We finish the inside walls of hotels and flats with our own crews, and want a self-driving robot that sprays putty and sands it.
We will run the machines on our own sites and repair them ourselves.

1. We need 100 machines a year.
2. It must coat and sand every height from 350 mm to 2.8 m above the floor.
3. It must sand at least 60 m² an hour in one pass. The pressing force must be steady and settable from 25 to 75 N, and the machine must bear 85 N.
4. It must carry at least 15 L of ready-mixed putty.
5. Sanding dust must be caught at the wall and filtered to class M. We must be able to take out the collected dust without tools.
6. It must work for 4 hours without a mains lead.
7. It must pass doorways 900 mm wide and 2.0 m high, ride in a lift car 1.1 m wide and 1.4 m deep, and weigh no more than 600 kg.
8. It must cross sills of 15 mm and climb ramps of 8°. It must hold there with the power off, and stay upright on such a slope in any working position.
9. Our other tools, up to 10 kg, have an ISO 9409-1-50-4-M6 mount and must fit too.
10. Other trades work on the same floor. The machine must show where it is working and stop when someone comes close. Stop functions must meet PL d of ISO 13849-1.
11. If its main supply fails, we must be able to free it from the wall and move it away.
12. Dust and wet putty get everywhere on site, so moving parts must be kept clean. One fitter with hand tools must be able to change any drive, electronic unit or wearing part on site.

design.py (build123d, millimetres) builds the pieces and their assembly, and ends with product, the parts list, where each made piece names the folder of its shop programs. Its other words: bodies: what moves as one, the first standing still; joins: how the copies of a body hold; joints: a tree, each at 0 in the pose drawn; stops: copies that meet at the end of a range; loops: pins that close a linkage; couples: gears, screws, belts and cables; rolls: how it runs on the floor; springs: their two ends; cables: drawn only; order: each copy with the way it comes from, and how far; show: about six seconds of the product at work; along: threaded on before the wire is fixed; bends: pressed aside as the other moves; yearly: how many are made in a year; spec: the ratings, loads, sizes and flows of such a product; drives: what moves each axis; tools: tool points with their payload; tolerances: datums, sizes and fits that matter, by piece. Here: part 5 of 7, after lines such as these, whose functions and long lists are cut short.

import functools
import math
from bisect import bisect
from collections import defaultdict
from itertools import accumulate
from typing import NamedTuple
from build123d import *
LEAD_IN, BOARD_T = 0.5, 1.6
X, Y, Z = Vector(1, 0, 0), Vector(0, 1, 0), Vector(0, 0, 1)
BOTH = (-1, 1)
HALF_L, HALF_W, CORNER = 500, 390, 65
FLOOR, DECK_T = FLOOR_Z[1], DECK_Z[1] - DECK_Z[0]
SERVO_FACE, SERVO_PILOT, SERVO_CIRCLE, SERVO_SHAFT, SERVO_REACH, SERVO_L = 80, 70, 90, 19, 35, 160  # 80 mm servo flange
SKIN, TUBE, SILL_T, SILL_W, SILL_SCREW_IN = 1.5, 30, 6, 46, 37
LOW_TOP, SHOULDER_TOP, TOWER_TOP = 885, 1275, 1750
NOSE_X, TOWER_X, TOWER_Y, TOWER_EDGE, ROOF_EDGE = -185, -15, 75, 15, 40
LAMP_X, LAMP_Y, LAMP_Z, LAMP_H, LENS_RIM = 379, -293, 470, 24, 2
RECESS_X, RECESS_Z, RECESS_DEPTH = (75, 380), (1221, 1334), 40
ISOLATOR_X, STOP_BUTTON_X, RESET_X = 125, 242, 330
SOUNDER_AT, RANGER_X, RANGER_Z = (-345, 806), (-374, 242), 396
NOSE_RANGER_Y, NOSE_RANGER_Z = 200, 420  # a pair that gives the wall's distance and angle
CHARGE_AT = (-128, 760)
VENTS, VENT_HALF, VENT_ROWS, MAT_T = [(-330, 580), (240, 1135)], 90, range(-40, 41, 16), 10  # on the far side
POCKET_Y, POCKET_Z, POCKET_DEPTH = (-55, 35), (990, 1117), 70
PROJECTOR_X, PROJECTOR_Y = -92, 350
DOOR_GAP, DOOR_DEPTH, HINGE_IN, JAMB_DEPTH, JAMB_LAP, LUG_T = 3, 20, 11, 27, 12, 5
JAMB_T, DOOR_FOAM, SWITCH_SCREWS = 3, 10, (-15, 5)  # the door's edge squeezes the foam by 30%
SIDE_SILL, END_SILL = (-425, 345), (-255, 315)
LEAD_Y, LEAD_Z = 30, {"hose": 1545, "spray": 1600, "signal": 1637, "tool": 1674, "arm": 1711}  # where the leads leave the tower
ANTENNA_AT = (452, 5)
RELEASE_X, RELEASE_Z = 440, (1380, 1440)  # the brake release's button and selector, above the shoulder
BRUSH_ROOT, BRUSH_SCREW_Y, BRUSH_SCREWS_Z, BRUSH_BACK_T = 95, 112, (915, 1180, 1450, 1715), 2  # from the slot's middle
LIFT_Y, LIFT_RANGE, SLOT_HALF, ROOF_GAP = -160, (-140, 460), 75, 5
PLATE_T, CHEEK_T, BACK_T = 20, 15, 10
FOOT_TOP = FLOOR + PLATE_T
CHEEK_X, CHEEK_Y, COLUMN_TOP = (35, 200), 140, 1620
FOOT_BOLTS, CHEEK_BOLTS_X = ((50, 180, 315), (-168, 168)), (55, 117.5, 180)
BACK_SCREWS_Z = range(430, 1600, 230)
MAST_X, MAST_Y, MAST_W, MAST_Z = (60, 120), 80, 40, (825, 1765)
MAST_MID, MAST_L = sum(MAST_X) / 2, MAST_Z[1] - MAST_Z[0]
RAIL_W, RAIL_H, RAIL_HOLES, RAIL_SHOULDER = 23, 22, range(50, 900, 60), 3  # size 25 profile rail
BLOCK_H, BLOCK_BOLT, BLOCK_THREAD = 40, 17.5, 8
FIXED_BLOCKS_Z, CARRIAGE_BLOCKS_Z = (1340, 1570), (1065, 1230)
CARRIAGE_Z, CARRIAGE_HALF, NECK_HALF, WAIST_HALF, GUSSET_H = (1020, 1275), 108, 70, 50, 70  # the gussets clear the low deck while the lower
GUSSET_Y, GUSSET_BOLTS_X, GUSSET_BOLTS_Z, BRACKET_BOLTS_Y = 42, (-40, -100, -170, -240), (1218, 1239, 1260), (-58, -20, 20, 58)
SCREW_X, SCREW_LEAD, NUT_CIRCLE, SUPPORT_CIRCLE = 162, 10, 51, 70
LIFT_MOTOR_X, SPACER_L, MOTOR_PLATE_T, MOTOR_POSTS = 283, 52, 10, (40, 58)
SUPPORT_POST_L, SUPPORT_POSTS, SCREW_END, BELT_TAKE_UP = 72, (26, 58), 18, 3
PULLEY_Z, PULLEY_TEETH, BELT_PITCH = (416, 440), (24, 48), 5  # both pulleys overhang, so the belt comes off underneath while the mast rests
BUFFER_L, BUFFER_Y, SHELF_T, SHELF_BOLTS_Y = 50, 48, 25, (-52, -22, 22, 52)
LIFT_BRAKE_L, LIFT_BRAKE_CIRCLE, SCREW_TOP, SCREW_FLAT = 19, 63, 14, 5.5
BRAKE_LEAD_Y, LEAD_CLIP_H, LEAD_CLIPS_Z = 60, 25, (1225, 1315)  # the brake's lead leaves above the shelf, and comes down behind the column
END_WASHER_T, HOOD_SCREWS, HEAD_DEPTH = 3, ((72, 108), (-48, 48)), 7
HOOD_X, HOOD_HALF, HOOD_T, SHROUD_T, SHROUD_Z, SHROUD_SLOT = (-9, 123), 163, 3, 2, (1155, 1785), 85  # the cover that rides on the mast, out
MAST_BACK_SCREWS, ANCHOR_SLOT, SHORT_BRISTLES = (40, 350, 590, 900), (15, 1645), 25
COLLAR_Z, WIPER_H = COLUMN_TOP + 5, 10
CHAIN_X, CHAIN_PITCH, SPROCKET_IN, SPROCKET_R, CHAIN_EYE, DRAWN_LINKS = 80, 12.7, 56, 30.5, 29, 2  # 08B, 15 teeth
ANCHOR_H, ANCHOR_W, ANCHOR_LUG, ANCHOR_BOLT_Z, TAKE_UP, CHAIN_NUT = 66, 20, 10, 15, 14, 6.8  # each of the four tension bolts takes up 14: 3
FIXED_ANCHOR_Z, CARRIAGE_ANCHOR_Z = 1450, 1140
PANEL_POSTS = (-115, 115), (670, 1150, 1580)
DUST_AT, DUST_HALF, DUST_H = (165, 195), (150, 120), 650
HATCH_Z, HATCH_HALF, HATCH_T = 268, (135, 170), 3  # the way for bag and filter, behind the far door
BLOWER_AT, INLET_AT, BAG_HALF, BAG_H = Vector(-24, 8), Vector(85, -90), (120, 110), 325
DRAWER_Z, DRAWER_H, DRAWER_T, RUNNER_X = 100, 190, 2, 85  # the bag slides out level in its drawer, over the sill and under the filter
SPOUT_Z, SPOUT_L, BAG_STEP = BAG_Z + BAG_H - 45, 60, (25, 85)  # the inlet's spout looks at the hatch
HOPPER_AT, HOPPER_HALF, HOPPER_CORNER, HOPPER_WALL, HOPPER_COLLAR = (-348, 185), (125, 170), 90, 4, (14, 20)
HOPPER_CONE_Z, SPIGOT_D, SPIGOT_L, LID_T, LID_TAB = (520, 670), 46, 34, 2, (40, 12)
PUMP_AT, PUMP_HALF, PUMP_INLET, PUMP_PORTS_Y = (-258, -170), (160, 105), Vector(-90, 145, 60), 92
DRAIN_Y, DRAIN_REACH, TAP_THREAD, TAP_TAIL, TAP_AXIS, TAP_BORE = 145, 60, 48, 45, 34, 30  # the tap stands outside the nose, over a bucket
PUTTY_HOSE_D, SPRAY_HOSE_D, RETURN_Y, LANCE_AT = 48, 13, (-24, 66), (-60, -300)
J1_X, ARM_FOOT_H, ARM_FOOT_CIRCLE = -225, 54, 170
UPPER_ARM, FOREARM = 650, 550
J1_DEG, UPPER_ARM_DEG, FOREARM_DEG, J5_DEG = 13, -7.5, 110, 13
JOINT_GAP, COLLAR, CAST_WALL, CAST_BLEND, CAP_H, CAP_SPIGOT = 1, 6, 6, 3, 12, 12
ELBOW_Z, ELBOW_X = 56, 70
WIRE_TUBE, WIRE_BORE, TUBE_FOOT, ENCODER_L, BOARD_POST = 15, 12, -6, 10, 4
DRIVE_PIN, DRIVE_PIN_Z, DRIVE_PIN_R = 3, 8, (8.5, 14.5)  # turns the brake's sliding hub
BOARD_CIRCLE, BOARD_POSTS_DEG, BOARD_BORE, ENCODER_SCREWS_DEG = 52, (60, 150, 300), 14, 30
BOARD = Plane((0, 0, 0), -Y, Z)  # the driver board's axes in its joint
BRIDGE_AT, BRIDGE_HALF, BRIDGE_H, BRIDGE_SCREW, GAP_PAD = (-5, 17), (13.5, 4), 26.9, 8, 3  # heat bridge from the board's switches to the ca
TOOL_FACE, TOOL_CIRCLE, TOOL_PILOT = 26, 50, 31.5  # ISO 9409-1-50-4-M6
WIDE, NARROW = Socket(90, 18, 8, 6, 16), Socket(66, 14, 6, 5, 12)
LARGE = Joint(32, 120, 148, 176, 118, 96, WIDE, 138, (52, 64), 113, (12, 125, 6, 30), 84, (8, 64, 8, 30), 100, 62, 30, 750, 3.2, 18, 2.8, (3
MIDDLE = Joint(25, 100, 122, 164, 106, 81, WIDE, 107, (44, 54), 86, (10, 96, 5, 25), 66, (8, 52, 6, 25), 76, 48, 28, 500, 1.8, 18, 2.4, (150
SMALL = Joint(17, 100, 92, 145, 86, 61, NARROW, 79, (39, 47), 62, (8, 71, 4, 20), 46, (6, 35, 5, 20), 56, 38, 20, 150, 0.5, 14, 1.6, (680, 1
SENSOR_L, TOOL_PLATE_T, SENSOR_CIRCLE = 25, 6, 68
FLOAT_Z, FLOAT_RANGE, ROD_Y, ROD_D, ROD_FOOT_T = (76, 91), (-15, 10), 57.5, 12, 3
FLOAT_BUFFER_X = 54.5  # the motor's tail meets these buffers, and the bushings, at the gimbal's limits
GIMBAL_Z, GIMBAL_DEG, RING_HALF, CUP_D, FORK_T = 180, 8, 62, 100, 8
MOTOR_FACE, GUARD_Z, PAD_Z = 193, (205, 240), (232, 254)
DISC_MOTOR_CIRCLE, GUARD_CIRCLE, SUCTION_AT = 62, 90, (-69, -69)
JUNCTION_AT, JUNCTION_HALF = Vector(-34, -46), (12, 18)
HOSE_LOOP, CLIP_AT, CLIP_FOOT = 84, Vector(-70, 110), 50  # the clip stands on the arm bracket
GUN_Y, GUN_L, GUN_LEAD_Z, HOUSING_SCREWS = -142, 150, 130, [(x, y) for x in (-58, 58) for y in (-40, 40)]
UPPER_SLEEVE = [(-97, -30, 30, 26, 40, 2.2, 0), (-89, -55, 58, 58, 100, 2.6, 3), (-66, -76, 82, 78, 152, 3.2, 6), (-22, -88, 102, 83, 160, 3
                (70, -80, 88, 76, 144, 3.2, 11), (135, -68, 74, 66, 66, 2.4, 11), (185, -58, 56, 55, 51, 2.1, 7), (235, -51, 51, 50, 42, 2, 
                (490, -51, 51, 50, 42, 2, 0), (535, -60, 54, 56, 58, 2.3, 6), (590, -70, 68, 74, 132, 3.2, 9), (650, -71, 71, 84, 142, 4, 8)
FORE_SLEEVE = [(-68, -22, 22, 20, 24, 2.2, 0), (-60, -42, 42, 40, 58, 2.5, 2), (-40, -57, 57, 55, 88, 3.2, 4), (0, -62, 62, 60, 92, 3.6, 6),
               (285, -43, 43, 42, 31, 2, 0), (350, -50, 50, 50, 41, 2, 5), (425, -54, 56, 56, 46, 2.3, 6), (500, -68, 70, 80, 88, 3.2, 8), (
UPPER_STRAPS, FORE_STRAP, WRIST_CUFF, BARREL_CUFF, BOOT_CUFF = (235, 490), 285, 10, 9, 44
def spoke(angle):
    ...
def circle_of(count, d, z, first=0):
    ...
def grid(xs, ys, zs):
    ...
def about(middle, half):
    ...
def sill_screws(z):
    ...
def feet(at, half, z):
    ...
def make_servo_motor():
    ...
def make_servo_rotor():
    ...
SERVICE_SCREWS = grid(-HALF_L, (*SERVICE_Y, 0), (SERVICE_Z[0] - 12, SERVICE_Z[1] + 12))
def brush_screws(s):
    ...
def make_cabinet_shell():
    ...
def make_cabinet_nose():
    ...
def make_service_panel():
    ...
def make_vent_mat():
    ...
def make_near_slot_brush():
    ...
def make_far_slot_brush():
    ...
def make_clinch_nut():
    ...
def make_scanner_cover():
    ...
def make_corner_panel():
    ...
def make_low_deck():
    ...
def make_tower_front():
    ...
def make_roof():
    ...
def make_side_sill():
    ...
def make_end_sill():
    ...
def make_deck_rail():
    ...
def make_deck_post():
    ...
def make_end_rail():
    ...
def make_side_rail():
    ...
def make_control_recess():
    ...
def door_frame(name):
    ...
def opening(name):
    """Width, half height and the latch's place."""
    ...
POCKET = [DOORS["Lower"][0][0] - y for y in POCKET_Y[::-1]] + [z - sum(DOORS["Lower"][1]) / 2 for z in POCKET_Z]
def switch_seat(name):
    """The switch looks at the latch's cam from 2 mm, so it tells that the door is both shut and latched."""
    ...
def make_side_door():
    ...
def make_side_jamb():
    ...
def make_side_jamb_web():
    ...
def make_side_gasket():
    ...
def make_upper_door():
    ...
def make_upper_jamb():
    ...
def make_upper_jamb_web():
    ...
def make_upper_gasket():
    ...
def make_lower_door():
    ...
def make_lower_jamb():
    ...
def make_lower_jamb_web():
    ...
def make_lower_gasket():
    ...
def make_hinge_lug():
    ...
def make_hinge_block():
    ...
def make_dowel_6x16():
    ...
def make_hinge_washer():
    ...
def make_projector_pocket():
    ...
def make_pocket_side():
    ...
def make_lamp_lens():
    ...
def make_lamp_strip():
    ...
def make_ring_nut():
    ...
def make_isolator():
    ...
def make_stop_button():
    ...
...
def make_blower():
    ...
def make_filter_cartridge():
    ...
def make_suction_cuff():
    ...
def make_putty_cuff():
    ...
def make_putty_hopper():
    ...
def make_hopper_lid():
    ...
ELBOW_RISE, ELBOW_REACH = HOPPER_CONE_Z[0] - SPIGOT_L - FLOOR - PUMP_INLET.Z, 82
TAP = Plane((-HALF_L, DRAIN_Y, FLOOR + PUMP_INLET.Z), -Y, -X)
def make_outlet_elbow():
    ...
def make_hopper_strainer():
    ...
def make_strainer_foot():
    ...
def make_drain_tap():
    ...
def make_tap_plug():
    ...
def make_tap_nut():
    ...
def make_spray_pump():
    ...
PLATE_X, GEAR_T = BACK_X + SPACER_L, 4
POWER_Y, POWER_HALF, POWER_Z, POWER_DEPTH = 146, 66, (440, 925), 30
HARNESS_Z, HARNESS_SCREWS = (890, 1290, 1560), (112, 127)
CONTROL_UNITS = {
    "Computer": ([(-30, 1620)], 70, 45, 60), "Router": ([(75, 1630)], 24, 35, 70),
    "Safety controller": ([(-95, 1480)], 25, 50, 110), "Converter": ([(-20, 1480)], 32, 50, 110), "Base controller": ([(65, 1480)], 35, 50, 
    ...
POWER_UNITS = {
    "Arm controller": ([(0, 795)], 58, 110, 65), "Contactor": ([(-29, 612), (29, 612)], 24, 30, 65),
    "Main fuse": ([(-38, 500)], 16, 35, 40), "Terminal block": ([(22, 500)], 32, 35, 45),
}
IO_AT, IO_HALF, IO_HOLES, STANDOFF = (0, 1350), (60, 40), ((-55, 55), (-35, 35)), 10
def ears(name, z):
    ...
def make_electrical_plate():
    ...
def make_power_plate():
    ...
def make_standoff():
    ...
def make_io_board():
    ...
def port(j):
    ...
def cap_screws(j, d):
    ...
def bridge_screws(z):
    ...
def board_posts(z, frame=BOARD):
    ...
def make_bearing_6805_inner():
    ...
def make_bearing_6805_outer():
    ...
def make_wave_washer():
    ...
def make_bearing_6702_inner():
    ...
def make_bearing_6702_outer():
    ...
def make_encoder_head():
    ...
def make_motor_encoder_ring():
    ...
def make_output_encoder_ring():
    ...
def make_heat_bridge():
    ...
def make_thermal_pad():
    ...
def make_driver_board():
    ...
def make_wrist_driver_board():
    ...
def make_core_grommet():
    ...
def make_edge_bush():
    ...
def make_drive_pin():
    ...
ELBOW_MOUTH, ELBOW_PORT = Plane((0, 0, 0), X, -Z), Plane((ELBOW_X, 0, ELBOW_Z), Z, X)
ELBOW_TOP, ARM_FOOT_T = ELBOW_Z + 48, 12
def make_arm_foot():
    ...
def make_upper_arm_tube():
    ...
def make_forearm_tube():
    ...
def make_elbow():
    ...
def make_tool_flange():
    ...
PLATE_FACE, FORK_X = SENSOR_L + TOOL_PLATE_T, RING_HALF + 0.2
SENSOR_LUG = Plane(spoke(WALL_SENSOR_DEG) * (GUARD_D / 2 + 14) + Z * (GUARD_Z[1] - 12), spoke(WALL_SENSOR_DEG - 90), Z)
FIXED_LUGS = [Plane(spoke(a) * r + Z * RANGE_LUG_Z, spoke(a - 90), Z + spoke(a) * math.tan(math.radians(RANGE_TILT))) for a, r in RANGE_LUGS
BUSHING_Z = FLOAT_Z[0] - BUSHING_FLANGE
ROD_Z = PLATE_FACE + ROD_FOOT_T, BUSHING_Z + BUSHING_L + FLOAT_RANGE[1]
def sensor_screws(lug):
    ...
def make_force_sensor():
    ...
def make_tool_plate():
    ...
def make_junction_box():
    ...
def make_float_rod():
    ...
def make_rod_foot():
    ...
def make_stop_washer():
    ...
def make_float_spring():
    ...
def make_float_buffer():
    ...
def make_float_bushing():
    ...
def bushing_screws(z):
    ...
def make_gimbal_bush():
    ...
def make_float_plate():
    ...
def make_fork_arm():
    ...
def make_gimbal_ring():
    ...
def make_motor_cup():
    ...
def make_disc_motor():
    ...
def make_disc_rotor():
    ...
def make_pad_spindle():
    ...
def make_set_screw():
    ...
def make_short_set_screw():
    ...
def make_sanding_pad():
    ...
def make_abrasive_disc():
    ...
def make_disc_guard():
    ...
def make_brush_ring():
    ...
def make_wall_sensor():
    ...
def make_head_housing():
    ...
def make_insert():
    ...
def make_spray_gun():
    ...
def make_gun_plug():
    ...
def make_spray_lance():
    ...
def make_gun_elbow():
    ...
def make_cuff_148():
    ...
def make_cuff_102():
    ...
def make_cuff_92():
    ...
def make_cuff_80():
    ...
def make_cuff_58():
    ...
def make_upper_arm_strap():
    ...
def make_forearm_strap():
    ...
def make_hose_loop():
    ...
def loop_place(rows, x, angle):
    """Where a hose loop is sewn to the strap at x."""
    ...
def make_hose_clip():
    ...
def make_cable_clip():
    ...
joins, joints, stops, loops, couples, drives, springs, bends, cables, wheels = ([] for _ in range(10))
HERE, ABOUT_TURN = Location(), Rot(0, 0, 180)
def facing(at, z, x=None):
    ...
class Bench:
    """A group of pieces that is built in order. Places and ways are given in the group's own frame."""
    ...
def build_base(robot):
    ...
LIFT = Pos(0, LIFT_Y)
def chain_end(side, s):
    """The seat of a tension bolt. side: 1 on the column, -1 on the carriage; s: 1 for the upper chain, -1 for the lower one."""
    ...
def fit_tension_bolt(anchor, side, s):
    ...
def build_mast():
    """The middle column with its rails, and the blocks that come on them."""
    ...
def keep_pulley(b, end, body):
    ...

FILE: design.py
def build_lift():
    b, (mast, mast_foot) = Bench("lift", "base", LIFT), build_mast()
    screw, nut = mast.unit([(make_ball_screw, "lift screw"), (make_ball_nut, "mast", Pos(0, 0, MAST_FOOT_Z))], Pos(SCREW_X, 0), -Z, 600)
    mast.screws("Cap", 6, 25, round_screw(6, NUT_CIRCLE, MAST_FOOT_Z - 12, 30), -Z)
    thrust, belt_z = Bench("thrust bearing", "base", LIFT), sum(PULLEY_Z) / 2
    thrust.put(make_support_plate)
    thrust.unit([(make_screw_support, "base"), (make_support_inner_ring, "lift screw")], Pos(SCREW_X, 0, SUPPORT_Z))
    thrust.screws("Cap", 6, 25, round_screw(4, SUPPORT_CIRCLE, SUPPORT_Z + 12, 45), Z)
    for p in grid(SCREW_X, about(0, BUFFER_Y), SUPPORT_Z):
        thrust.put(make_buffer_post, p)
        thrust.screws("Cap", 6, 30, [p - Z * PLATE_T], -Z)
        buffer = thrust.put(make_lift_buffer, p + Z * BUFFER_POST_L)
    stops.append({"joint": "lift", "at": LIFT_RANGE[0], "between": [mast_foot, buffer]})
    mast.mount(thrust, -Z)
    mast.put(make_screw_lock_nut, (SCREW_X, 0, SUPPORT_Z - 31), -Z, body="lift screw")
    mast.put(make_parallel_key, (SCREW_X, 0, PULLEY_Z[0]), X, body="lift screw", press=screw)
    large = mast.put(make_screw_pulley, (SCREW_X, 0, PULLEY_Z[0]), -Z, body="lift screw")
    mast.put(make_set_screw, facing((SCREW_X - SCREW_END / 2 - 8, 0, belt_z), -X), -X, 100, "lift screw")
    keep_pulley(mast, Vector(SCREW_X, 0, PULLEY_Z[0]), "lift screw")
    b.put(make_column_foot)
    b.step([b.place("Support post", p) for p in support_posts(FOOT_TOP)], Z, 100)
    b.mount(mast)
    for p in support_posts(SUPPORT_Z - HEAD_DEPTH):
        b.screws("Cap", 6, 100, [p], Z, path=[Z * 110, Y * (3 * p.Y)])
    motor, top = Bench("lift motor", "base", LIFT), FOOT_TOP + SPACER_L + MOTOR_PLATE_T
    motor.put(make_motor_plate, (0, 0, top - MOTOR_PLATE_T))
    servo = motor.unit([(make_servo_motor, "base"), (make_servo_rotor, "lift rotor")], facing((LIFT_MOTOR_X, 0, top), -Z, Y))
    motor.screws("Cap", 6, 20, [p + X * LIFT_MOTOR_X for p in circle_of(4, SERVO_CIRCLE, top + 10, 45)], Z)
    end = Vector(LIFT_MOTOR_X, 0, top - SERVO_REACH)
    small = motor.put(make_motor_pulley, facing(end, Z, Y), -Z, body="lift rotor")
    motor.put(make_short_set_screw, facing(end + Vector(0, -SERVO_SHAFT / 2 - 5, belt_z - PULLEY_Z[0]), -Y), -Y, 100, "lift rotor")  # ends 2 under the roots of the teeth
    keep_pulley(motor, end, "lift rotor")
    for s in BOTH:  # each cheek is drawn onto its blocks first, and takes its place on the foot from them
        b.put(make_column_cheek, (0, s * CHEEK_MID, 0), Y * s)
        b.screws("Button", 6, 22, grid(about(MAST_MID, BLOCK_BOLT), s * (CHEEK_Y + CHEEK_T), block_bolts(FIXED_BLOCKS_Z)), Y * s)
        b.screws("Cap", 8, 25, grid(CHEEK_BOLTS_X, s * CHEEK_MID, FLOOR + 9), -Z)
    back = Bench("column back", "base", LIFT)
    back.put(make_column_back)
    back.put(make_fixed_anchor, Pos(CHEEK_X[1], 0, FIXED_ANCHOR_Z) * ABOUT_TURN, -X)
    back.screws("Cap", 6, 25, ANCHOR_BOLTS, X)
    for s, z in zip(BOTH, LIMIT_Z):
        fit_tension_bolt(back, 1, s)
        back.put(make_limit_sensor, facing((BACK_X, 75, z), X), X)
    back.put(make_lead_gland, facing((BACK_X, BRAKE_LEAD_Y, BRAKE_LEAD_Z), X), X)
    back.step([back.place("Lead clip", facing(p, X, Z)) for p in grid(BACK_X, BRAKE_LEAD_Y, LEAD_CLIPS_Z)], X, 50)
    seat = SHELF_Z + SHELF_T
    joins.append([b.unit([(make_bearing_6004_outer, "base"), (make_bearing_6004_inner, "lift screw")], Pos(SCREW_X, 0, seat - 13), Z, 550)[1], screw, "press"])
    steady = Bench("top shelf", "base", LIFT)
    steady.put(make_screw_shelf, (0, 0, SHELF_Z))
    for s in BOTH:
        buffer = steady.put(make_lift_buffer, facing((SCREW_X, s * BUFFER_Y, SHELF_Z), -Z), -Z)
    stops.append({"joint": "lift", "at": LIFT_RANGE[1], "between": [mast_foot, buffer]})
    b.mount(steady, Z, 550)
    b.unit([(make_screw_brake, "base"), (make_screw_brake_disc, "lift screw")], Pos(SCREW_X, 0, seat), Z, 550)
    b.screws("Cap", 4, 20, round_screw(3, LIFT_BRAKE_CIRCLE, seat + LIFT_BRAKE_L - HEAD_DEPTH), Z)
    b.mount(back, X)
    b.screws("Cap", 6, 25, grid(BACK_X, about(0, CHEEK_MID), BACK_SCREWS_Z), X)
    b.screws("Cap", 8, 25, SHELF_BOLTS, X)
    for s, turn in zip(BOTH, (ABOUT_TURN, HERE)):
        seat = Pos(MAST_X[1] - BRUSH_BACK_T / 2, s * SHORT_BRISTLES) * turn
        bends.append([b.put(make_anchor_brush, seat, [Y * (15 * s), X * -200], body="mast", glue="Mast back-1"), "Fixed anchor-1"])
    b.step([b.place("Spacer", p) for p in motor_posts(FOOT_TOP)], Z, 100)
    b.mount(motor)
    belt = b.put(make_lift_belt, (SCREW_X, 0, belt_z), "threaded")  # under both pulleys and up onto them, with the motor slid in
    b.screws("Cap", 6, 80, motor_posts(top), Z)
    b.joint("lift", "slide", "base", "mast", (MAST_MID, 0, sum(FIXED_BLOCKS_Z) / 2), Z, LIFT_RANGE)
    b.joint("lift screw", "hinge", "base", "lift screw", (SCREW_X, 0, FOOT_TOP), Z)
    b.joint("lift rotor", "hinge", "base", "lift rotor", (LIFT_MOTOR_X, 0, top), Z)
    couples.append({"follows": "lift screw", "drive": "lift", "ratio": -360 / SCREW_LEAD, "between": [screw, nut], "unit": True})
    couples.append({"follows": "lift rotor", "drive": "lift screw", "between": [small, large], "belt": belt})
    drives.append({"joint": "lift", "by": servo, "rated": 2500, "peak": 6000, "speed": 100, "brake": True})
    return b


def fit_carriage(robot):
    b, anchor = Bench("carriage", "carriage", LIFT), Bench("chain anchor", "carriage", LIFT)
    b.put(make_carriage_plate)
    gussets = [b.place("Bracket gusset", Y * y) for y in about(0, GUSSET_Y)]
    b.step(gussets, -X, 100)
    b.screws("Cap", 8, 25, grid(PLATE_T - 9, about(0, GUSSET_Y), GUSSET_BOLTS_Z), X)
    gusset_bolts = b.steps[-1]["put"]
    b.step([b.place("Guide block", facing(p, Z, -X)) for p in grid(MAST_X[0], about(0, MAST_Y), CARRIAGE_BLOCKS_Z)], X, 100)
    b.screws("Cap", 6, 20, carriage_block_bolts(HEAD_DEPTH), -X)  # tightened on the mast's own rails, and run off onto arbors
    anchor.put(make_carriage_anchor, (PLATE_T, 0, CARRIAGE_ANCHOR_Z))
    for s in BOTH:
        fit_tension_bolt(anchor, -1, s)
    bracket = b.put(make_arm_bracket)
    b.screws("Cap", 8, 25, bracket_bolts(ARM_SEAT - 9), Z)
    b.put(make_dowel_6x16, (J1_X - ARM_FOOT_CIRCLE / 2, 0, ARM_SEAT - 8), press=bracket)
    b.put(make_arm_foot, (J1_X, 0, ARM_SEAT))
    b.screws("Cap", 10, 30, [p + X * J1_X for p in circle_of(4, ARM_FOOT_CIRCLE, ARM_SEAT + ARM_FOOT_T, 45)], Z)
    b.put(make_hose_clip, CLIP_AT + Z * ARM_SEAT)
    b.screws("Button", 6, 12, [CLIP_AT + Vector(0, -CLIP_FOOT, ARM_SEAT + 2)], Z)
    b.put(make_cable_clip, facing((J1_X, 0, CARRIAGE_Z[1]), -Z, Y), -Z)
    b.screws("Button", 6, 12, [(J1_X - CLIP_FOOT, 0, CARRIAGE_Z[1] - 2)], -Z)
    b.joint("carriage", "slide", "mast", "carriage", (MAST_X[0] - RAIL_H / 2, 0, sum(CARRIAGE_BLOCKS_Z) / 2), Z, LIFT_RANGE)
    couples.append({"follows": "carriage", "drive": "lift", "ratio": 1, "cable": True})
    robot.mount(b, Z, 800)
    robot.mount(anchor, [X * 3, Z * 320, X * -400])
    robot.screws("Cap", 6, 25, grid(HEAD_DEPTH, LIFT_Y, about(CARRIAGE_ANCHOR_Z, ANCHOR_BOLT_Z)), -X, "carriage")
    ends = [(make, body, chain_end(side, s)) for make, body, side in ((make_lift_chain, "base", 1), (make_connecting_link, "carriage", -1)) for s in BOTH]
    for k, (make, body, seat) in enumerate(ends, 1):
        robot.put(make, LIFT * seat * Pos(0, 0, CHAIN_EYE), "threaded" if body == "base" else "opened", body=body, linked=f"Chain tension bolt-{k}")
    cover = Bench("mast cover", "mast", LIFT)
    hood = cover.put(make_mast_hood, Z * SHROUD_Z[1])
    shrouds = [cover.put(make_mast_shroud, Pos(0, 0, sum(SHROUD_Z) / 2) * Rot(90 - 90 * s, 0, 0), -Z, weld=hood) for s in BOTH]
    for k, (s, turn, shroud) in enumerate(zip(BOTH, (ABOUT_TURN, HERE), shrouds), 1):
        brush = cover.put(make_bracket_brush, Pos(HOOD_X[0] + SHROUD_T + BRUSH_BACK_T / 2, s * SHROUD_SLOT) * turn, X, glue=shroud)
        bends.extend([brush, pusher] for pusher in (bracket, gussets[k - 1], *gusset_bolts[3 * k - 3:3 * k]))
        bends.append([cover.put(make_cheek_brush, Pos(MAST_X[1] - 1, s * (HOOD_HALF - SHROUD_T - 1.5)) * turn, X, glue=shroud), f"Column cheek-{k}"])
    robot.mount(cover, Z, 700)  # its slots are open below, so it lifts off for greasing and for tensioning the chains
    robot.screws("Button", 5, 12, [p + Y * LIFT_Y for p in grid(*HOOD_SCREWS, SHROUD_Z[1] + HOOD_T)], Z, "mast")
    for s, make in zip(BOTH, (make_near_slot_brush, make_far_slot_brush)):
        brush = robot.put(make, (TOWER_X, LIFT_Y, 0), [X * -25, Y * (s * 500)])
        robot.screws("Button", 5, 6, [p - X * BRUSH_BACK_T for p in brush_screws(s)], -X)
        bends.extend([brush, pusher] for pusher in (bracket, gussets[s > 0]))


PANEL = Plane((PLATE_X + GEAR_T, LIFT_Y, 0), Y, X)
POWER_PANEL = Plane((DUST_AT[0] + DUST_HALF[0] + POWER_DEPTH, POWER_Y, 0), Y, X)


def fit_units(b, units):
    for name, (spots, *_) in units.items():
        b.step([b.place(name, p) for p in spots], Z, 200)
        b.screws("Cap", 4, 8, ears(name, 4), Z)

def fit_equipment(robot):
    b = Bench("electrical plate", "base", PANEL.location)
    plate = b.put(make_electrical_plate)
    posts = [p + Vector(IO_AT) for p in grid(*IO_HOLES, -GEAR_T)]
    for p in posts:
        b.put(make_standoff, p, -Z, press=plate)  # self-clinching
    b.put(make_io_board, (*IO_AT, STANDOFF - GEAR_T))
    b.screws("Cap", 3, 10, [p + Z * (STANDOFF + BOARD_T) for p in posts], Z)
    fit_units(b, CONTROL_UNITS)
    b.step([b.place("Harness bracket", Y * z) for z in HARNESS_Z], Z, 200)
    b.screws("Cap", 4, 8, grid(HARNESS_SCREWS, HARNESS_Z, GEAR_T), Z)
    robot.step([robot.place("Spacer", LIFT * facing(p, X)) for p in grid(BACK_X, *PANEL_POSTS)], X, 400)
    robot.mount(b, X)
    robot.screws("Cap", 6, 65, [PANEL.from_local_coords(p) for p in grid(*PANEL_POSTS, 0)], X)

    b = Bench("dust extractor", "base", Pos(*DUST_AT, FLOOR))
    base = b.put(make_dust_box_base)
    runners = [b.put(make_drawer_runner, X * x, weld=base) for x in about(0, RUNNER_X)]
    back = b.put(make_dust_box_back, weld=base)
    front = b.put(make_dust_box_front, ABOUT_TURN, travel=600, weld=[base, back])
    rim = b.put(make_dust_box_rim, (0, 0, DUST_H), weld=[back, front])
    frame = b.put(make_hatch_frame, Y * DUST_HALF[1], Y, weld=front)
    gear = Bench("", "base", POWER_PANEL.location)
    gear.steps = b.steps
    gear.put(make_power_plate, weld=back)
    fit_units(gear, POWER_UNITS)
    face = DUST_HALF[1] + FRAME_T
    b.put(make_hatch_gasket, Y * face, Y, glue=frame)
    for p in hatch_screws(face):
        b.put(make_gasket_spacer, facing(p, Y), Y, 30, glue=frame)
    b.put(make_dust_lid_gasket, (0, 0, DUST_H + RIM_T), glue=rim)
    b.step([b.place("Gasket spacer", (x, y, DUST_H + RIM_T)) for x, y in RIM_SCREWS], Z, 30)
    lid = Bench("dust lid", "base", b.frame * Pos(0, 0, LID_Z))
    inlet = lid.put(make_dust_inlet, INLET_AT + Z * (SPOUT_Z - LID_Z), -Z, weld=lid.put(make_dust_lid))
    spout = lid.put(make_dust_spout, facing(INLET_AT + Z * (SPOUT_Z - LID_Z), Y, -X), Y, weld=inlet)
    lid.put(make_suction_cuff, INLET_AT + Z * INLET_H, clamp=inlet)
    seat = BLOWER_AT + Z * RIM_T
    lid.put(make_blower, seat)
    lid.screws("Cap", 5, 12, [seat + p for p in circle_of(6, BLOWER_CIRCLE, 6)], Z)
    lid.put(make_filter_cartridge, seat, -Z)
    b.mount(lid, Z, 400)
    b.screws("Cap", 5, 12, [(x, y, LID_Z + RIM_T) for x, y in RIM_SCREWS], Z)
    drawer = Bench("dust drawer", "base", b.frame * Pos(0, 0, DRAWER_Z))
    pan = drawer.put(make_dust_drawer, rests=runners)
    for s in BOTH:
        drawer.put(make_drawer_end, Y * (s * (DRAWER_HALF[1] - DRAWER_T / 2)), Y * s, weld=pan)
    drawer.put(make_dust_bag, Z * DRAWER_T, press=spout)
    b.mount(drawer, Y)
    b.put(make_dust_hatch, Y * (face + GASKET_GAP), Y)
    b.step([b.place("Wing screw", facing(p, Y, Z)) for p in hatch_screws(face + GASKET_GAP + HATCH_T)], Y, 20)
    robot.mount(b, Z, 1500)
    robot.screws("Button", 6, 12, feet(DUST_AT, DUST_HALF, FLOOR + BASE_T), Z)
    robot.put(make_putty_cuff, facing(Vector(*PUMP_AT, FLOOR) + PUMP_INLET, Y, Z), Y, clamp=robot.put(make_spray_pump, (*PUMP_AT, FLOOR), Z, 1500))
    robot.screws("Button", 6, 12, feet(PUMP_AT, PUMP_HALF, FLOOR + BASE_T), Z)
    robot.put(make_spray_lance, (*LANCE_AT, FLOOR))


def fit_hopper(robot):
    nose, b, bend = Bench("", "base", TAP.location), Bench("hopper", "base", Pos(*HOPPER_AT)), Z * (FLOOR + PUMP_INLET.Z)
    nose.steps = robot.steps
    tap = nose.unit([(make_drain_tap, "base"), (make_tap_plug, "drain tap")], travel=100)
    nose.put(make_tap_nut, Z * -SKIN, [Z * -60, Y * 250, Z * 150])
    nose.put(make_putty_cuff, facing(Z * -TAP_TAIL, -Z, Y), [Z * -30, Y * 250, Z * 150], clamp=tap[0])
    nose.joint("drain tap", "hinge", "base", "drain tap", Z * TAP_AXIS, -Y, (0, 90), holds_by=tap)
    hopper = b.put(make_putty_hopper, rests="Low deck-1")
    elbow = b.put(make_outlet_elbow, bend, -Z, clamp=hopper)
    for end, way in ((Y * -ELBOW_REACH, -Y), (Vector(-DRAIN_REACH, DRAIN_Y - HOPPER_AT[1]), -X)):
        b.put(make_putty_cuff, facing(bend + end, way, Z), way, clamp=elbow)
    robot.mount(b, Z, 600)
    basket, foot = robot.unit([(make_hopper_strainer, "base"), (make_strainer_foot, "base")], Pos(*HOPPER_AT, HOPPER_CONE_Z[0]), Z, 450)
    joins.extend([[foot, basket, "glue"], [foot, hopper, "rests"]])
    robot.put(make_hopper_lid, (*HOPPER_AT, LOW_TOP + HOPPER_COLLAR[1]), rests=hopper)


def fit_projector(b, seat):
    b.unit([(make_line_projector, b.body), (make_projector_lens, b.body, facing(LAMP_MIDDLE + BEAM * 18, BEAM))], seat.location, -seat.y_dir)
    b.screws("Cap", 5, 8, [seat.from_local_coords(p) for p in grid((-15, 15), 0, -SKIN)], -seat.z_dir, path=[seat.z_dir * -20, seat.y_dir * 60])


def hang_door(cabinet, name, make_door, make_gasket, jamb_copy, lugs):
    (_, half, at), leaf, latch = opening(name), f"{name.lower()} door", f"{name.lower()} latch"
    b, wall = Bench(leaf, leaf, door_frame(name).location), Bench("", "base", door_frame(name).location)
    wall.steps = cabinet.steps
    wall.put(make_gasket, HERE, -Z, glue=jamb_copy)
    wall.put(make_door_switch, switch_seat(name), Z, 50)
    wall.screws("Cap", 3, 10, [switch_seat(name) + p for p in grid(0, SWITCH_SCREWS, 7)], Z)
    sheet = b.put(make_door)
    for y in about(0, half - DOOR_GAP - SKIN - LUG_T / 2):
        b.put(make_hinge_block, Y * y, weld=sheet)
    if name == "Lower":
        pocket = b.put(make_projector_pocket, weld=sheet)
        for x in (POCKET[0] - SKIN, POCKET[1]):
            b.put(make_pocket_side, X * x, weld=[sheet, pocket])
        fit_projector(b, Plane(((POCKET[0] + POCKET[1]) / 2, POCKET[2], POCKET_DEPTH / 2), -X, Y))
    seat = facing(at, -Z, X)
    lock = b.unit([(make_latch_body, leaf), (make_latch_spindle, latch)], seat, -Z)
    b.put(make_ring_nut, seat * Pos(0, 0, -SKIN))
    wall.mount(b, -Z)
    for s, lug in zip(BOTH, lugs):
        wall.put(make_hinge_washer, facing((DOOR_GAP + HINGE_IN, s * half, HINGE_IN), Y * -s), -Z, 60)
        wall.put(make_dowel_6x16, facing((DOOR_GAP + HINGE_IN, s * (half + LUG_T), HINGE_IN), Y * -s), [Y * (-s * 40), X * 60, Z * 200, Y * (1500 if name == "Side" else -1500)], press=lug)
    wall.put(make_latch_cam, seat, Z, 20, latch)
    wall.put(make_stop_washer, at + Z * (CAM_T - CAM_Z), Z, 20, latch)
    wall.screws("Button", 5, 12, [at + Z * (CAM_T + 2 - CAM_Z)], Z, latch, 60)
    swing = round(2 * math.degrees(math.atan((DOOR_GAP + HINGE_IN) / HINGE_IN)) - 7)
    b.joint(leaf, "hinge", "base", leaf, (DOOR_GAP + HINGE_IN, 0, HINGE_IN), Y, (0, swing), after={latch: 90}, holds_by="hand")
    b.joint(latch, "hinge", leaf, latch, at, Z, (0, 90), holds_by=lock)


def build_cabinet():
    b, inside, sill_top = Bench("cabinet", "base"), SKIN + TUBE / 2, FLOOR + SILL_T
    shell = b.put(make_cabinet_shell)
    sills = [b.put(make_side_sill, turn * Pos(0, 0, FLOOR), -Z, weld=shell) for turn in (HERE, ABOUT_TURN)]
    posts = [b.put(make_deck_post, (NOSE_X, s * (HALF_W - inside), sill_top), -X, 400, weld=[shell, sill]) for s, sill in zip(BOTH, sills)]
    rail = b.put(make_deck_rail, facing((NOSE_X, SKIN - HALF_W, LOW_TOP - inside), Y, X), -X, weld=posts)
    nose = b.put(make_cabinet_nose, HERE, -X, 400, weld=posts + sills)
    for turn, skin, sill in ((HERE, shell, sills[0]), (ABOUT_TURN, nose, sills[1])):
        end = b.put(make_end_sill, turn * Pos(0, 0, FLOOR), -Z, weld=skin)
        b.put(make_scanner_cover, turn, -Z, weld=[skin, sill, end])
    b.put(make_end_rail, facing((HALF_L - inside, CORNER - HALF_W, 1258), Y, -X), -X, 100, weld=shell)
    for s, z in ((-1, 1100), (-1, 1540), (1, 1000)):
        b.put(make_side_rail, facing((10, s * (HALF_W - inside), z), X, Y * -s), Y * -s, 100, weld=shell)
    floor = SKIN + RECESS_DEPTH - HALF_W
    b.put(make_control_recess, facing((0, floor, 0), -Y, X), Y, 100, weld=shell)
    doors = []
    for name, make_door, make_jamb, make_web, make_gasket in (
            ("Side", make_side_door, make_side_jamb, make_side_jamb_web, make_side_gasket),
            ("Far", make_side_door, make_side_jamb, make_side_jamb_web, make_side_gasket),
            ("Upper", make_upper_door, make_upper_jamb, make_upper_jamb_web, make_upper_gasket),
            ("Lower", make_lower_door, make_lower_jamb, make_lower_jamb_web, make_lower_gasket)):
        (wide, half, _), face = opening(name), door_frame(name)
        lugs = [b.put(make_hinge_lug, face.location * Pos(p), face.z_dir, 100, weld=shell) for p in grid((DOOR_GAP + HINGE_IN, wide - 100), about(0, half + LUG_T / 2), 0)]
        web = b.put(make_web, face.location, face.z_dir, 100, weld=shell)
        doors.append((name, make_door, make_gasket, b.put(make_jamb, face.location, face.z_dir, 100, weld=[*lugs, web]), lugs))
    deck = b.put(make_low_deck, weld=[nose, shell, rail])
    b.steps[-1] = {"put": [deck], "path": [[0, 0, 1.8], [-600, 0, 0]]}
    roof = b.put(make_roof, travel=600, weld=shell)
    collar = b.put(make_roof_collar, HERE, -X, weld=roof)
    front = b.put(make_tower_front, HERE, -X, 600, weld=[deck, roof, shell, collar])
    corner = b.put(make_corner_panel, HERE, -X - Y, weld=[roof, collar])
    for z in (COLLAR_Z, TOWER_TOP - SKIN - WIPER_H):
        b.put(make_mast_wiper, Z * z, glue=collar)
    for (x, z), skin in zip(VENTS, (nose, shell)):
        b.put(make_vent_mat, facing((x, HALF_W - SKIN, z), -Y, X), -Y, 100, glue=skin)
    for spot, way, skin in ((HERE, Y - X, "Scanner cover-1"), (ABOUT_TURN, X - Y, "Scanner cover-2"), (Rot(180, 0, 0), -X - Y, shell), (Rot(0, 180, 0), X + Y, nose)):
        path = [way * 6, Y * (30 * way.Y), X * (54 * way.X), Y * (24 * way.Y), Z * -300]
        b.put(make_lamp_strip, Pos(0, 0, LAMP_Z) * spot, path, glue=b.put(make_lamp_lens, Pos(0, 0, LAMP_Z) * spot, path, glue=skin))
    for make, x in ((make_isolator, ISOLATOR_X), (make_stop_button, STOP_BUTTON_X), (make_reset_button, RESET_X)):
        b.fitting(make, (x, floor - SKIN, sum(RECESS_Z) / 2), -Y)
    b.fitting(make_sounder, (SOUNDER_AT[0], -HALF_W, SOUNDER_AT[1]), -Y)
    b.fitting(make_charge_socket, (CHARGE_AT[0], HALF_W, CHARGE_AT[1]), Y)
    b.fitting(make_cable_gland, (HOPPER_AT[0], RETURN_Y[0], LOW_TOP), Z)
    b.fitting(make_antenna, (*ANTENNA_AT, TOWER_TOP), Z, nut_path=[Z * -30, X * -100])
    for s in BOTH:
        for x in RANGER_X:
            b.fitting(make_side_ranger, (-s * x, s * HALF_W, RANGER_Z), Y * s)
        b.fitting(make_side_ranger, (-HALF_L, s * NOSE_RANGER_Y, NOSE_RANGER_Z), -X, Z)
        fit_projector(b, Plane((PROJECTOR_X, s * PROJECTOR_Y, LOW_TOP), X * -s, Z))
    for lead, z in LEAD_Z.items():
        if lead == "hose":
            b.put(make_hose_grommet, facing((TOWER_X, LEAD_Y, z), -X), -X, snap=front)
        elif lead == "spray":
            b.fitting(make_hose_union, (TOWER_X, LEAD_Y, z), -X, Y, nut=make_union_nut)
        else:
            b.fitting(make_cable_gland, (TOWER_X, LEAD_Y, z), -X, Y)
    for make, z in zip((make_release_button, make_release_selector), RELEASE_Z):
        b.fitting(make, (RELEASE_X, TOWER_Y, z), Y)
    for skin, spots in ((nose, SERVICE_SCREWS), (front, brush_screws(1)), (shell, brush_screws(-1)[:-1]), (corner, brush_screws(-1)[-1:])):
        for p in spots:
            b.put(make_clinch_nut, facing(p + X * SKIN, X), X, 30, press=skin)  # pressed into the sheet before it is welded and coated
    for parts in doors:
        hang_door(b, *parts)
    return b


# The arm as it stands: AHEAD lies in its plane, ASIDE along the shoulder's axis
AHEAD, ASIDE = spoke(180 + J1_DEG), spoke(270 + J1_DEG)
UPPER_WAY, FORE_WAY = (AHEAD * math.sin(math.radians(a)) + Z * math.cos(math.radians(a)) for a in (UPPER_ARM_DEG, FOREARM_DEG))
TOOL_WAY = spoke(180 + J1_DEG - J5_DEG)
J1 = Plane((J1_X, LIFT_Y, ARM_SEAT + ARM_FOOT_H + JOINT_GAP), ASIDE, Z)
J2 = Plane(J1.from_local_coords((LARGE.port_x + JOINT_GAP, 0, LARGE.port_z)), UPPER_WAY, ASIDE)
J3 = Plane(J2.from_local_coords((UPPER_ARM, 0, LARGE.port_z - MIDDLE.port_z)), -UPPER_WAY, ASIDE)
ELBOW = Plane(J3.origin - ASIDE * JOINT_GAP, FORE_WAY, -ASIDE)
J4 = Plane(ELBOW.from_local_coords((FOREARM, 0, ELBOW_Z - SMALL.port_z)), -FORE_WAY, -ASIDE)
J5 = Plane(J4.origin + ASIDE * (JOINT_GAP + SMALL.port_x) - Z * SMALL.port_z, -ASIDE, Z)
J6 = Plane(J5.origin - Z * (JOINT_GAP + SMALL.port_x) + TOOL_WAY * SMALL.port_z, Z, -TOOL_WAY)
HEAD = Plane(J6.origin + TOOL_WAY * (JOINT_GAP + TOOL_FACE), Z.cross(TOOL_WAY), TOOL_WAY)
# Torques are within both motor x ratio x 0.8 and the reducer's rating. Ranges are each joint's own; the controller keeps the arm off the tower, the deck and itself
ARM = {  # size, frame, body of the housing, body of the output, where the output's x points, angle as it stands, range, lasting and peak torque, speed
    "J1": (LARGE, J1, "shoulder", "carriage", X, J1_DEG, 175, 281, 430, 120),
    "J2": (LARGE, J2, "upper arm", "shoulder", Z, UPPER_ARM_DEG, 175, 281, 430, 120),
    "J3": (MIDDLE, J3, "upper arm", "forearm", FORE_WAY, FOREARM_DEG - UPPER_ARM_DEG, 160, 140, 204, 150),
    "J4": (SMALL, J4, "forearm", "wrist", Z, 90 - FOREARM_DEG, 175, 38, 70, 180),
    "J5": (SMALL, J5, "wrist", "hand", TOOL_WAY, -J5_DEG, 175, 38, 70, 180),
    "J6": (SMALL, J6, "hand", "tool", HEAD.x_dir, 0, 175, 38, 70, 180),
}


def build_joint(name):
    """Motor, reducer and brake are built as a cartridge, which goes into the housing from the front."""
    j, face, case, output, mark, angle, limit, rated, peak, speed = ARM[name]
    of, fast = lambda part: globals()[f"make_{part}_{j.size}"], f"{name} rotor"
    clocked = Plane((0, 0, 0), (mark.dot(face.x_dir), mark.dot(face.y_dir), 0), Z)
    spindle, cartridge, flange, cap, b = (Bench(f"{name} {what}", body, face.location) for what, body in (("spindle", fast), ("cartridge", case), ("flange", output), ("cap", case), ("joint", case)))
    shaft = spindle.put(of("rotor_shaft"))
    magnets = spindle.put(of("rotor"), glue=shaft)
    races = [spindle.unit([(make_bearing_6805_inner, fast), (make_bearing_6805_outer, case)], Pos(0, 0, z), way) for z, way in ((j.gear_z[1] + 6, -Z), (j.wall_z, Z))]
    spindle.put(make_drive_pin, facing((DRIVE_PIN_R[0], 0, j.brake_z + DRIVE_PIN_Z), X), X, 30, press=shaft)
    can = cartridge.put(of("motor_can"))
    winding = cartridge.put(of("stator"), way=-Z, glue=can)
    cartridge.put(make_wave_washer, Z * (j.wall_z + 7), -Z)
    cartridge.mount(spindle, -Z)
    shield = cartridge.put(of("bearing_shield"), way=-Z)
    _, spline, generator = cartridge.unit([(of("reducer"), case), (of("flexspline"), output, clocked.location), (of("wave_generator"), fast)], way=-Z)  # pressed with the shaft's bare rear end on the anvil
    cartridge.unit([(of("brake"), case), (of("brake_disc"), fast, Pos(0, 0, j.brake_z))])
    cartridge.screws("Cap", 3, j.brake_l - 2, circle_of(3, j.brake_circle, j.encoder_z - 6.5), Z)
    joins.extend([a, c, "press"] for a, c in ((races[0][0], shaft), (races[1][0], shaft), (generator, shaft)))
    joins.append([races[0][1], shield, "glue"])  # retaining compound; the rear outer ring slides
    b.put(of("housing"))
    b.mount(cartridge, -Z)
    b.screws("Cap", *j.bolts[2:], circle_of(*j.bolts[:2], j.gear_z[0]), -Z)
    b.put(of("lip_seal"), way=-Z, press=b.steps[0]["put"])
    tube = flange.put(of("wire_tube"), glue=flange.put(of("output_flange"), clocked.location))
    for z, way in ((TUBE_FOOT, -Z), (j.encoder_z + ENCODER_L, Z)):
        flange.put(make_edge_bush, facing(Z * z, way), way, 40, press=tube)
    b.mount(flange, -Z)
    count, d, m, length = j.output_bolts
    b.screws("Cap", m, length, [clocked.from_local_coords(p) for p in circle_of(count, d, m + 1.5 - JOINT_GAP - j.socket.depth)], -Z, output)
    steady = b.unit([(make_bearing_6702_inner, output), (make_bearing_6702_outer, fast)], Pos(0, 0, j.encoder_z + 1))
    _, motor_ring, output_ring = b.unit([(make_encoder_head, case), (make_motor_encoder_ring, fast), (make_output_encoder_ring, output)], Pos(0, 0, j.encoder_z))
    joins.extend([[steady[1], shaft, "glue"], [motor_ring, shaft, "glue"], [output_ring, tube, "glue"]])
    b.screws("Cap", 3, 12, circle_of(3, BOARD_CIRCLE, j.encoder_z + ENCODER_L - 3.3, ENCODER_SCREWS_DEG), Z)
    board = b.put(make_wrist_driver_board if j is SMALL else make_driver_board, BOARD.offset(j.board_z).location)
    b.screws("Cap", 3, 8, board_posts(j.board_z + BOARD_T), Z)
    b.put(make_core_grommet, Z * j.board_z, snap=board)
    cap.put(of("joint_cap"))
    cap.put(of("cap_ring"), Z * (j.length - CAP_SPIGOT + 2.85), "opened")
    if j is not SMALL:
        seat = BOARD.location * Pos(*BRIDGE_AT, j.board_z + BOARD_T + GAP_PAD)
        cap.put(make_thermal_pad, seat, -Z, glue=cap.put(make_heat_bridge, seat, -Z))
        cap.screws("Sunk", 3, 8, bridge_screws(j.length + CAP_H), Z)
    b.mount(cap)
    for at, way in cap_screws(j, j.barrel):
        b.screws("Sunk", 3, 8, [at], way)
    on, moves = (output, case) if name in ("J1", "J2") else (case, output)
    b.joint(name, "hinge", on, moves, Z * (COLLAR + 8), Z, (-limit - angle, limit - angle))
    b.joint(fast, "hinge", case, fast, Z * j.stator_z, Z)
    couples.append({"follows": fast, "drive": name, "ratio": j.ratio if moves == case else -j.ratio, "between": [generator, spline], "unit": True})
    drives.append({"joint": name, "by": [winding, magnets], "rated": rated, "peak": peak, "speed": speed, "brake": True})
    return b


def build_arm():
    b = Bench("arm", "shoulder")
    side_port = lambda name: Plane(ARM[name][1].location * port(ARM[name][0]).location)
    b.steps = build_joint("J1").steps
    b.mount(build_joint("J2"), ASIDE)
    b.socket_screws(WIDE, side_port("J1"))
    b.put(make_upper_arm_tube, side_port("J2").offset(-WIDE.depth).location, UPPER_WAY, body="upper arm")
    b.socket_screws(WIDE, side_port("J2"), "upper arm")
    b.mount(build_joint("J3"), UPPER_WAY)
    b.socket_screws(WIDE, side_port("J3"), "upper arm")
    mouth, outlet = (Plane(ELBOW.location * face.location) for face in (ELBOW_MOUTH, ELBOW_PORT))
    b.put(make_elbow, ELBOW.location, -ASIDE, body="forearm")
    b.socket_screws(WIDE, mouth, "forearm")
    b.put(make_forearm_tube, outlet.offset(-NARROW.depth).location, FORE_WAY, body="forearm")
    b.socket_screws(NARROW, outlet, "forearm")
    for name in ("J4", "J5", "J6"):
        b.mount(build_joint(name), -ARM[name][1].x_dir)
        b.socket_screws(NARROW, side_port(name), ARM[name][2])
    flange = b.put(make_tool_flange, HEAD.location, TOOL_WAY, body="tool")
    b.socket_screws(NARROW, Plane(HEAD.origin - TOOL_WAY * TOOL_FACE, HEAD.x_dir, -TOOL_WAY), "tool")
    b.put(make_dowel_6x16, HEAD.location * Pos(0, TOOL_CIRCLE / 2, -10), TOOL_WAY, body="tool", press=flange)
    return b


def dress_arm(robot):
    upper, fore = Plane(J2.from_local_coords((0, 0, LARGE.port_z)), UPPER_WAY, ASIDE), Plane(ELBOW.from_local_coords((0, 0, ELBOW_Z)), FORE_WAY, -ASIDE)
    along = lambda face: Plane(face.origin, face.z_dir, -face.x_dir)
    for name, face, body, link, make_cuff, gathers, make_strap in (
            ("Boot", Plane((J1_X, LIFT_Y, ARM_SEAT), Z, -X), "carriage", "Arm foot-1", make_cuff_102, [BOOT_CUFF], None),
            ("Shoulder", along(J1), "shoulder", "Housing 32-1", make_cuff_148, [BARREL_CUFF], None),
            ("Upper arm", upper, "upper arm", "Upper arm tube-1", make_cuff_80, UPPER_STRAPS, make_upper_arm_strap),
            ("Forearm", fore, "forearm", "Forearm tube-1", make_cuff_58, [FORE_STRAP], make_forearm_strap),
            ("Wrist", along(J5), "wrist", "Housing 17-2", make_cuff_92, [WRIST_CUFF], None),
            ("Hand", along(J6), "hand", "Housing 17-3", make_cuff_92, [BARREL_CUFF], None)):
        cuffs = [robot.put(make_cuff, face.location * facing(X * x, X), "tied", body=body, tie=link) for x in gathers]
        halves = [robot.place(f"{name} sleeve {half}", face.location * Rot(turn, 0, 0), body) for half, turn in (("inner", 180), ("outer", 0))]
        for half in halves:
            robot.step([half], "tied")
        joins.extend([halves[0], other, "sew"] for other in (halves[1], *cuffs))
        for x in gathers if make_strap else ():
            robot.put(make_strap, face.location * Pos(x, 0), "tied", body=body, tie=halves)
    robot.put(make_hose_loop, upper.location * loop_place(UPPER_SLEEVE, UPPER_STRAPS[1], 225), "tied", body="upper arm", sew="Upper arm strap-2")
    robot.put(make_hose_loop, fore.location * loop_place(FORE_SLEEVE, FORE_STRAP, 90), "tied", body="forearm", sew="Forearm strap-1")


def fit_wall_sensor(b, lug, body=None):
    b.put(make_wall_sensor, lug.location, lug.y_dir, body=body)
    b.screws("Cap", 3, 16, sensor_screws(lug), lug.z_dir, body)

def fit_head(robot):
    wrist, b, slide, cover = (Bench(name, body, HEAD.location) for name, body in (("", "tool"), ("head", "tool"), ("float", "float"), ("head housing", "tool")))
    wrist.steps = robot.steps
    wrist.put(make_force_sensor)
    wrist.screws("Cap", 6, 25, circle_of(4, TOOL_CIRCLE, SENSOR_L - 10, 45), Z)
    plate = wrist.put(make_tool_plate)
    wrist.screws("Cap", 5, 16, circle_of(4, SENSOR_CIRCLE, PLATE_FACE), Z)
    shell = cover.put(make_head_housing)
    for x, y in HOUSING_SCREWS:
        cover.put(make_insert, facing((x, y, PLATE_FACE), -Z), -Z, press=shell)  # knurled, and pressed in hot
    for lug in FIXED_LUGS:
        fit_wall_sensor(cover, lug)
    wrist.mount(cover)
    wrist.screws("Cap", 4, 12, [(x, y, SENSOR_L) for x, y in HOUSING_SCREWS], -Z)
    wrist.put(make_junction_box, JUNCTION_AT + Z * PLATE_FACE)
    wrist.screws("Cap", 4, 12, [JUNCTION_AT + p for p in grid(0, (-12, 12), SENSOR_L)], -Z)
    wrist.put(make_spray_gun, (0, GUN_Y, PLATE_FACE))
    wrist.screws("Cap", 5, 16, grid((-20, 20), GUN_Y, SENSOR_L), -Z)
    wrist.put(make_gun_plug, (0, GUN_Y, PLATE_FACE + GUN_L))
    wrist.put(make_gun_elbow, (0, GUN_Y, PLATE_FACE - 26), -Z, 40)

    cup = b.put(make_motor_cup, body="sander")
    motor = b.unit([(make_disc_motor, "sander"), (make_disc_rotor, "disc")], Pos(0, 0, MOTOR_FACE), -Z)
    b.screws("Sunk", 5, 20, circle_of(4, DISC_MOTOR_CIRCLE, GUARD_Z[0]), Z, "sander")
    gimbal = Bench("gimbal", "gimbal", HEAD.location * Pos(0, 0, GIMBAL_Z))
    hoop = gimbal.put(make_gimbal_ring)
    for way, r in ((X, RING_HALF - 8), (-X, RING_HALF - 8), (Y, CUP_D / 2 + 0.3), (-Y, CUP_D / 2 + 0.3)):
        gimbal.put(make_gimbal_bush, facing(way * r, way), way, 30, press=hoop)
    b.mount(gimbal)
    for s in BOTH:
        b.put(make_dowel_6x16, facing((0, s * (CUP_D / 2 - 8), GIMBAL_Z), Y * s), Y * s, body="sander", press=cup)
    slide.put(make_float_plate)
    forks = []
    for s, turn in ((1, HERE), (-1, ABOUT_TURN)):
        bushing = slide.put(make_float_bushing, (0, s * ROD_Y, BUSHING_Z), -Z)
        buffer = slide.put(make_float_buffer, (s * FLOAT_BUFFER_X, 0, FLOAT_Z[0]), -Z)
        bumper = slide.put(make_float_buffer, facing((s * FLOAT_BUFFER_X, 0, FLOAT_Z[1]), -Z))
        stops.extend([{"joint": "gimbal pitch", "at": s * GIMBAL_DEG, "between": [motor[0], bushing]}, {"joint": "gimbal yaw", "at": -s * GIMBAL_DEG, "between": [motor[0], bumper]}])
        forks.append(slide.put(make_fork_arm, turn, X * s))
        slide.screws("Sunk", 5, 16, grid(s * (FORK_X + FORK_T), (-10, 10), sum(FLOAT_Z) / 2), X * s)
    slide.screws("Cap", 4, 12, bushing_screws(BUSHING_Z), -Z)
    for k, y in enumerate((ROD_Y, -ROD_Y), 1):
        guide = Bench(f"float rod {k}", "tool", HEAD.location * Pos(0, y))
        guide.put(make_float_rod, press=guide.put(make_rod_foot, Z * PLATE_FACE))
        springs.append({"copy": guide.put(make_float_spring, Z * ROD_Z[0]), "from": ["tool", guide.point(Z * ROD_Z[0])], "to": ["float", guide.point(Z * BUSHING_Z)]})
        slide.mount(guide, -Z)
        washer = slide.put(make_stop_washer, (0, y, ROD_Z[1]), body="tool")
        slide.screws("Button", 6, 12, [(0, y, ROD_Z[1] + 2)], Z, "tool")
    b.mount(slide, -Z)
    for s, fork in zip((1, -1), forks):
        b.put(make_dowel_6x16, facing((s * (FORK_X - 8), 0, GIMBAL_Z), X * s), X * s, body="float", press=fork)
    hub = b.put(make_pad_spindle, body="disc")
    b.put(make_set_screw, facing((14, 0, MOTOR_FACE + 23), X), X, 100, "disc")
    guard = b.put(make_disc_guard, body="sander")
    b.screws("Button", 5, 12, circle_of(4, GUARD_CIRCLE, GUARD_Z[0] + 4, 45), Z, "sander")
    fit_wall_sensor(b, SENSOR_LUG, "sander")
    for y in (-22, 22):
        b.put(make_dowel_6x16, (0, y, PAD_Z[0] - 8), body="disc", press=hub)
    pad = b.put(make_sanding_pad, body="disc")
    b.screws("Cap", 6, 20, [Z * (PAD_Z[0] + 9)], Z, "disc")
    b.put(make_abrasive_disc, body="disc", glue=pad)  # hook and loop: it peels off
    b.put(make_brush_ring, body="sander", snap=guard)
    b.put(make_suction_cuff, facing((*SUCTION_AT, GUARD_Z[0] - 35), -Z, -X - Y), -Z, body="sander", clamp=guard)
    wrist.mount(b)
    wrist.screws("Cap", 6, 20, grid(0, about(0, ROD_Y), SENSOR_L), -Z)
    b.joint("float", "slide", "tool", "float", Z * (sum(FLOAT_Z) / 2), Z, FLOAT_RANGE, holds_by="load")
    b.joint("gimbal pitch", "hinge", "float", "gimbal", Z * GIMBAL_Z, X, about(0, GIMBAL_DEG), holds_by="load")
    b.joint("gimbal yaw", "hinge", "gimbal", "sander", Z * GIMBAL_Z, Y, about(0, GIMBAL_DEG), holds_by="load")
    b.joint("disc", "hinge", "sander", "disc", Z * MOTOR_FACE, Z)
    stops.extend([{"joint": "float", "at": FLOAT_RANGE[0], "between": [buffer, plate]}, {"joint": "float", "at": FLOAT_RANGE[1], "between": [bushing, washer]}])
    drives.append({"joint": "disc", "by": motor, "rated": 3, "peak": 6, "speed": 9900})


def build_robot():
    robot = Bench("robot", "base")
    build_base(robot)
    robot.mount(build_lift())
    robot.screws("Cap", 8, 30, [p + Y * LIFT_Y for p in grid(*FOOT_BOLTS, FOOT_TOP)], Z)
    fit_equipment(robot)
    robot.mount(build_cabinet(), Z, 1500)
    for p in sill_screws(FLOOR + SILL_T):
        aisle = math.copysign(HALF_W - 50, p.Y)
        robot.screws("Button", 6, 16, [p], Z, path=[Z * 200, *[Y * (aisle - p.Y), X * (-90 - p.X), Y * -aisle] * (p.X > SIDE_SILL[0]), X * -HALF_L])
    fit_hopper(robot)
    robot.put(make_service_panel, HERE, -X)
    robot.screws("Button", 5, 6, [p - X * SKIN for p in SERVICE_SCREWS], -X)
    fit_carriage(robot)
    robot.mount(build_arm())
    robot.socket_screws(WIDE, Plane((J1_X, LIFT_Y, ARM_SEAT + ARM_FOOT_H), X, Z), "carriage")
    fit_head(robot)
    dress_arm(robot)
    return robot.steps


# ================================================================ Cables, hoses and chains
POWER, SIGNAL, HOSE = "orange rubber", "grey rubber", "black rubber"


def run(body, corners, d, frame=HERE):
    """Points and directions along straight runs, joined by bends of three diameters' radius or more."""
    b, p = Bench("", body, frame), [Vector(c) for c in corners]
    ways = [(v - u).normalized() for u, v in zip(p, p[1:])]
    points = [(p[0], ways[0])]
    for corner, before, after in zip(p[1:], ways, ways[1:]):
        back = 3.2 * d * math.tan(math.radians(before.get_angle(after)) / 2)
        points += [(corner - before * back, before), (corner + after * back, after)] * (back > 0.5)
    return [[body, b.point(at), b.way(way)] for at, way in [*points, (p[-1], ways[-1])]]


def hung(*points):
    """A free curve through (body, point) pairs; the first and last only give it its direction."""
    return [[body, [round(v, 2) for v in Vector(p)], [round(v, 4) for v in (Vector(b[1]) - Vector(a[1])).normalized()]] for a, (body, p), b in zip(points, points[1:], points[2:])]


def cable(d, finish, *stretches):
    cables.append({"d": d, "finish": finish, "through": [point for stretch in stretches for point in stretch]})


def lay_chains():
    # The strands of both lift chains, from the links that are drawn round a sprocket to the connecting link
    for s, axle in ((1, MAST_Z[1] - SPROCKET_IN), (-1, MAST_Z[0] + SPROCKET_IN)):
        (front, rear), eye = about(CHAIN_X, SPROCKET_R), ANCHOR_H / 2 + CHAIN_EYE
        crest = ["mast", [CHAIN_X, LIFT_Y, axle + s * SPROCKET_R], [-1, 0, 0]]
        cable(8.5, "blackened steel", [["base", [rear, LIFT_Y, FIXED_ANCHOR_Z + s * (eye + DRAWN_LINKS * CHAIN_PITCH)], [0, 0, s]], ["mast", [rear, LIFT_Y, axle], [0, 0, s]], crest])
        cable(8.5, "blackened steel", [crest, ["mast", [front, LIFT_Y, axle], [0, 0, -s]], ["carriage", [front, LIFT_Y, CARRIAGE_ANCHOR_Z + s * (eye + CHAIN_PITCH)], [0, 0, -s]]])


POWER_LANE_Y = 46
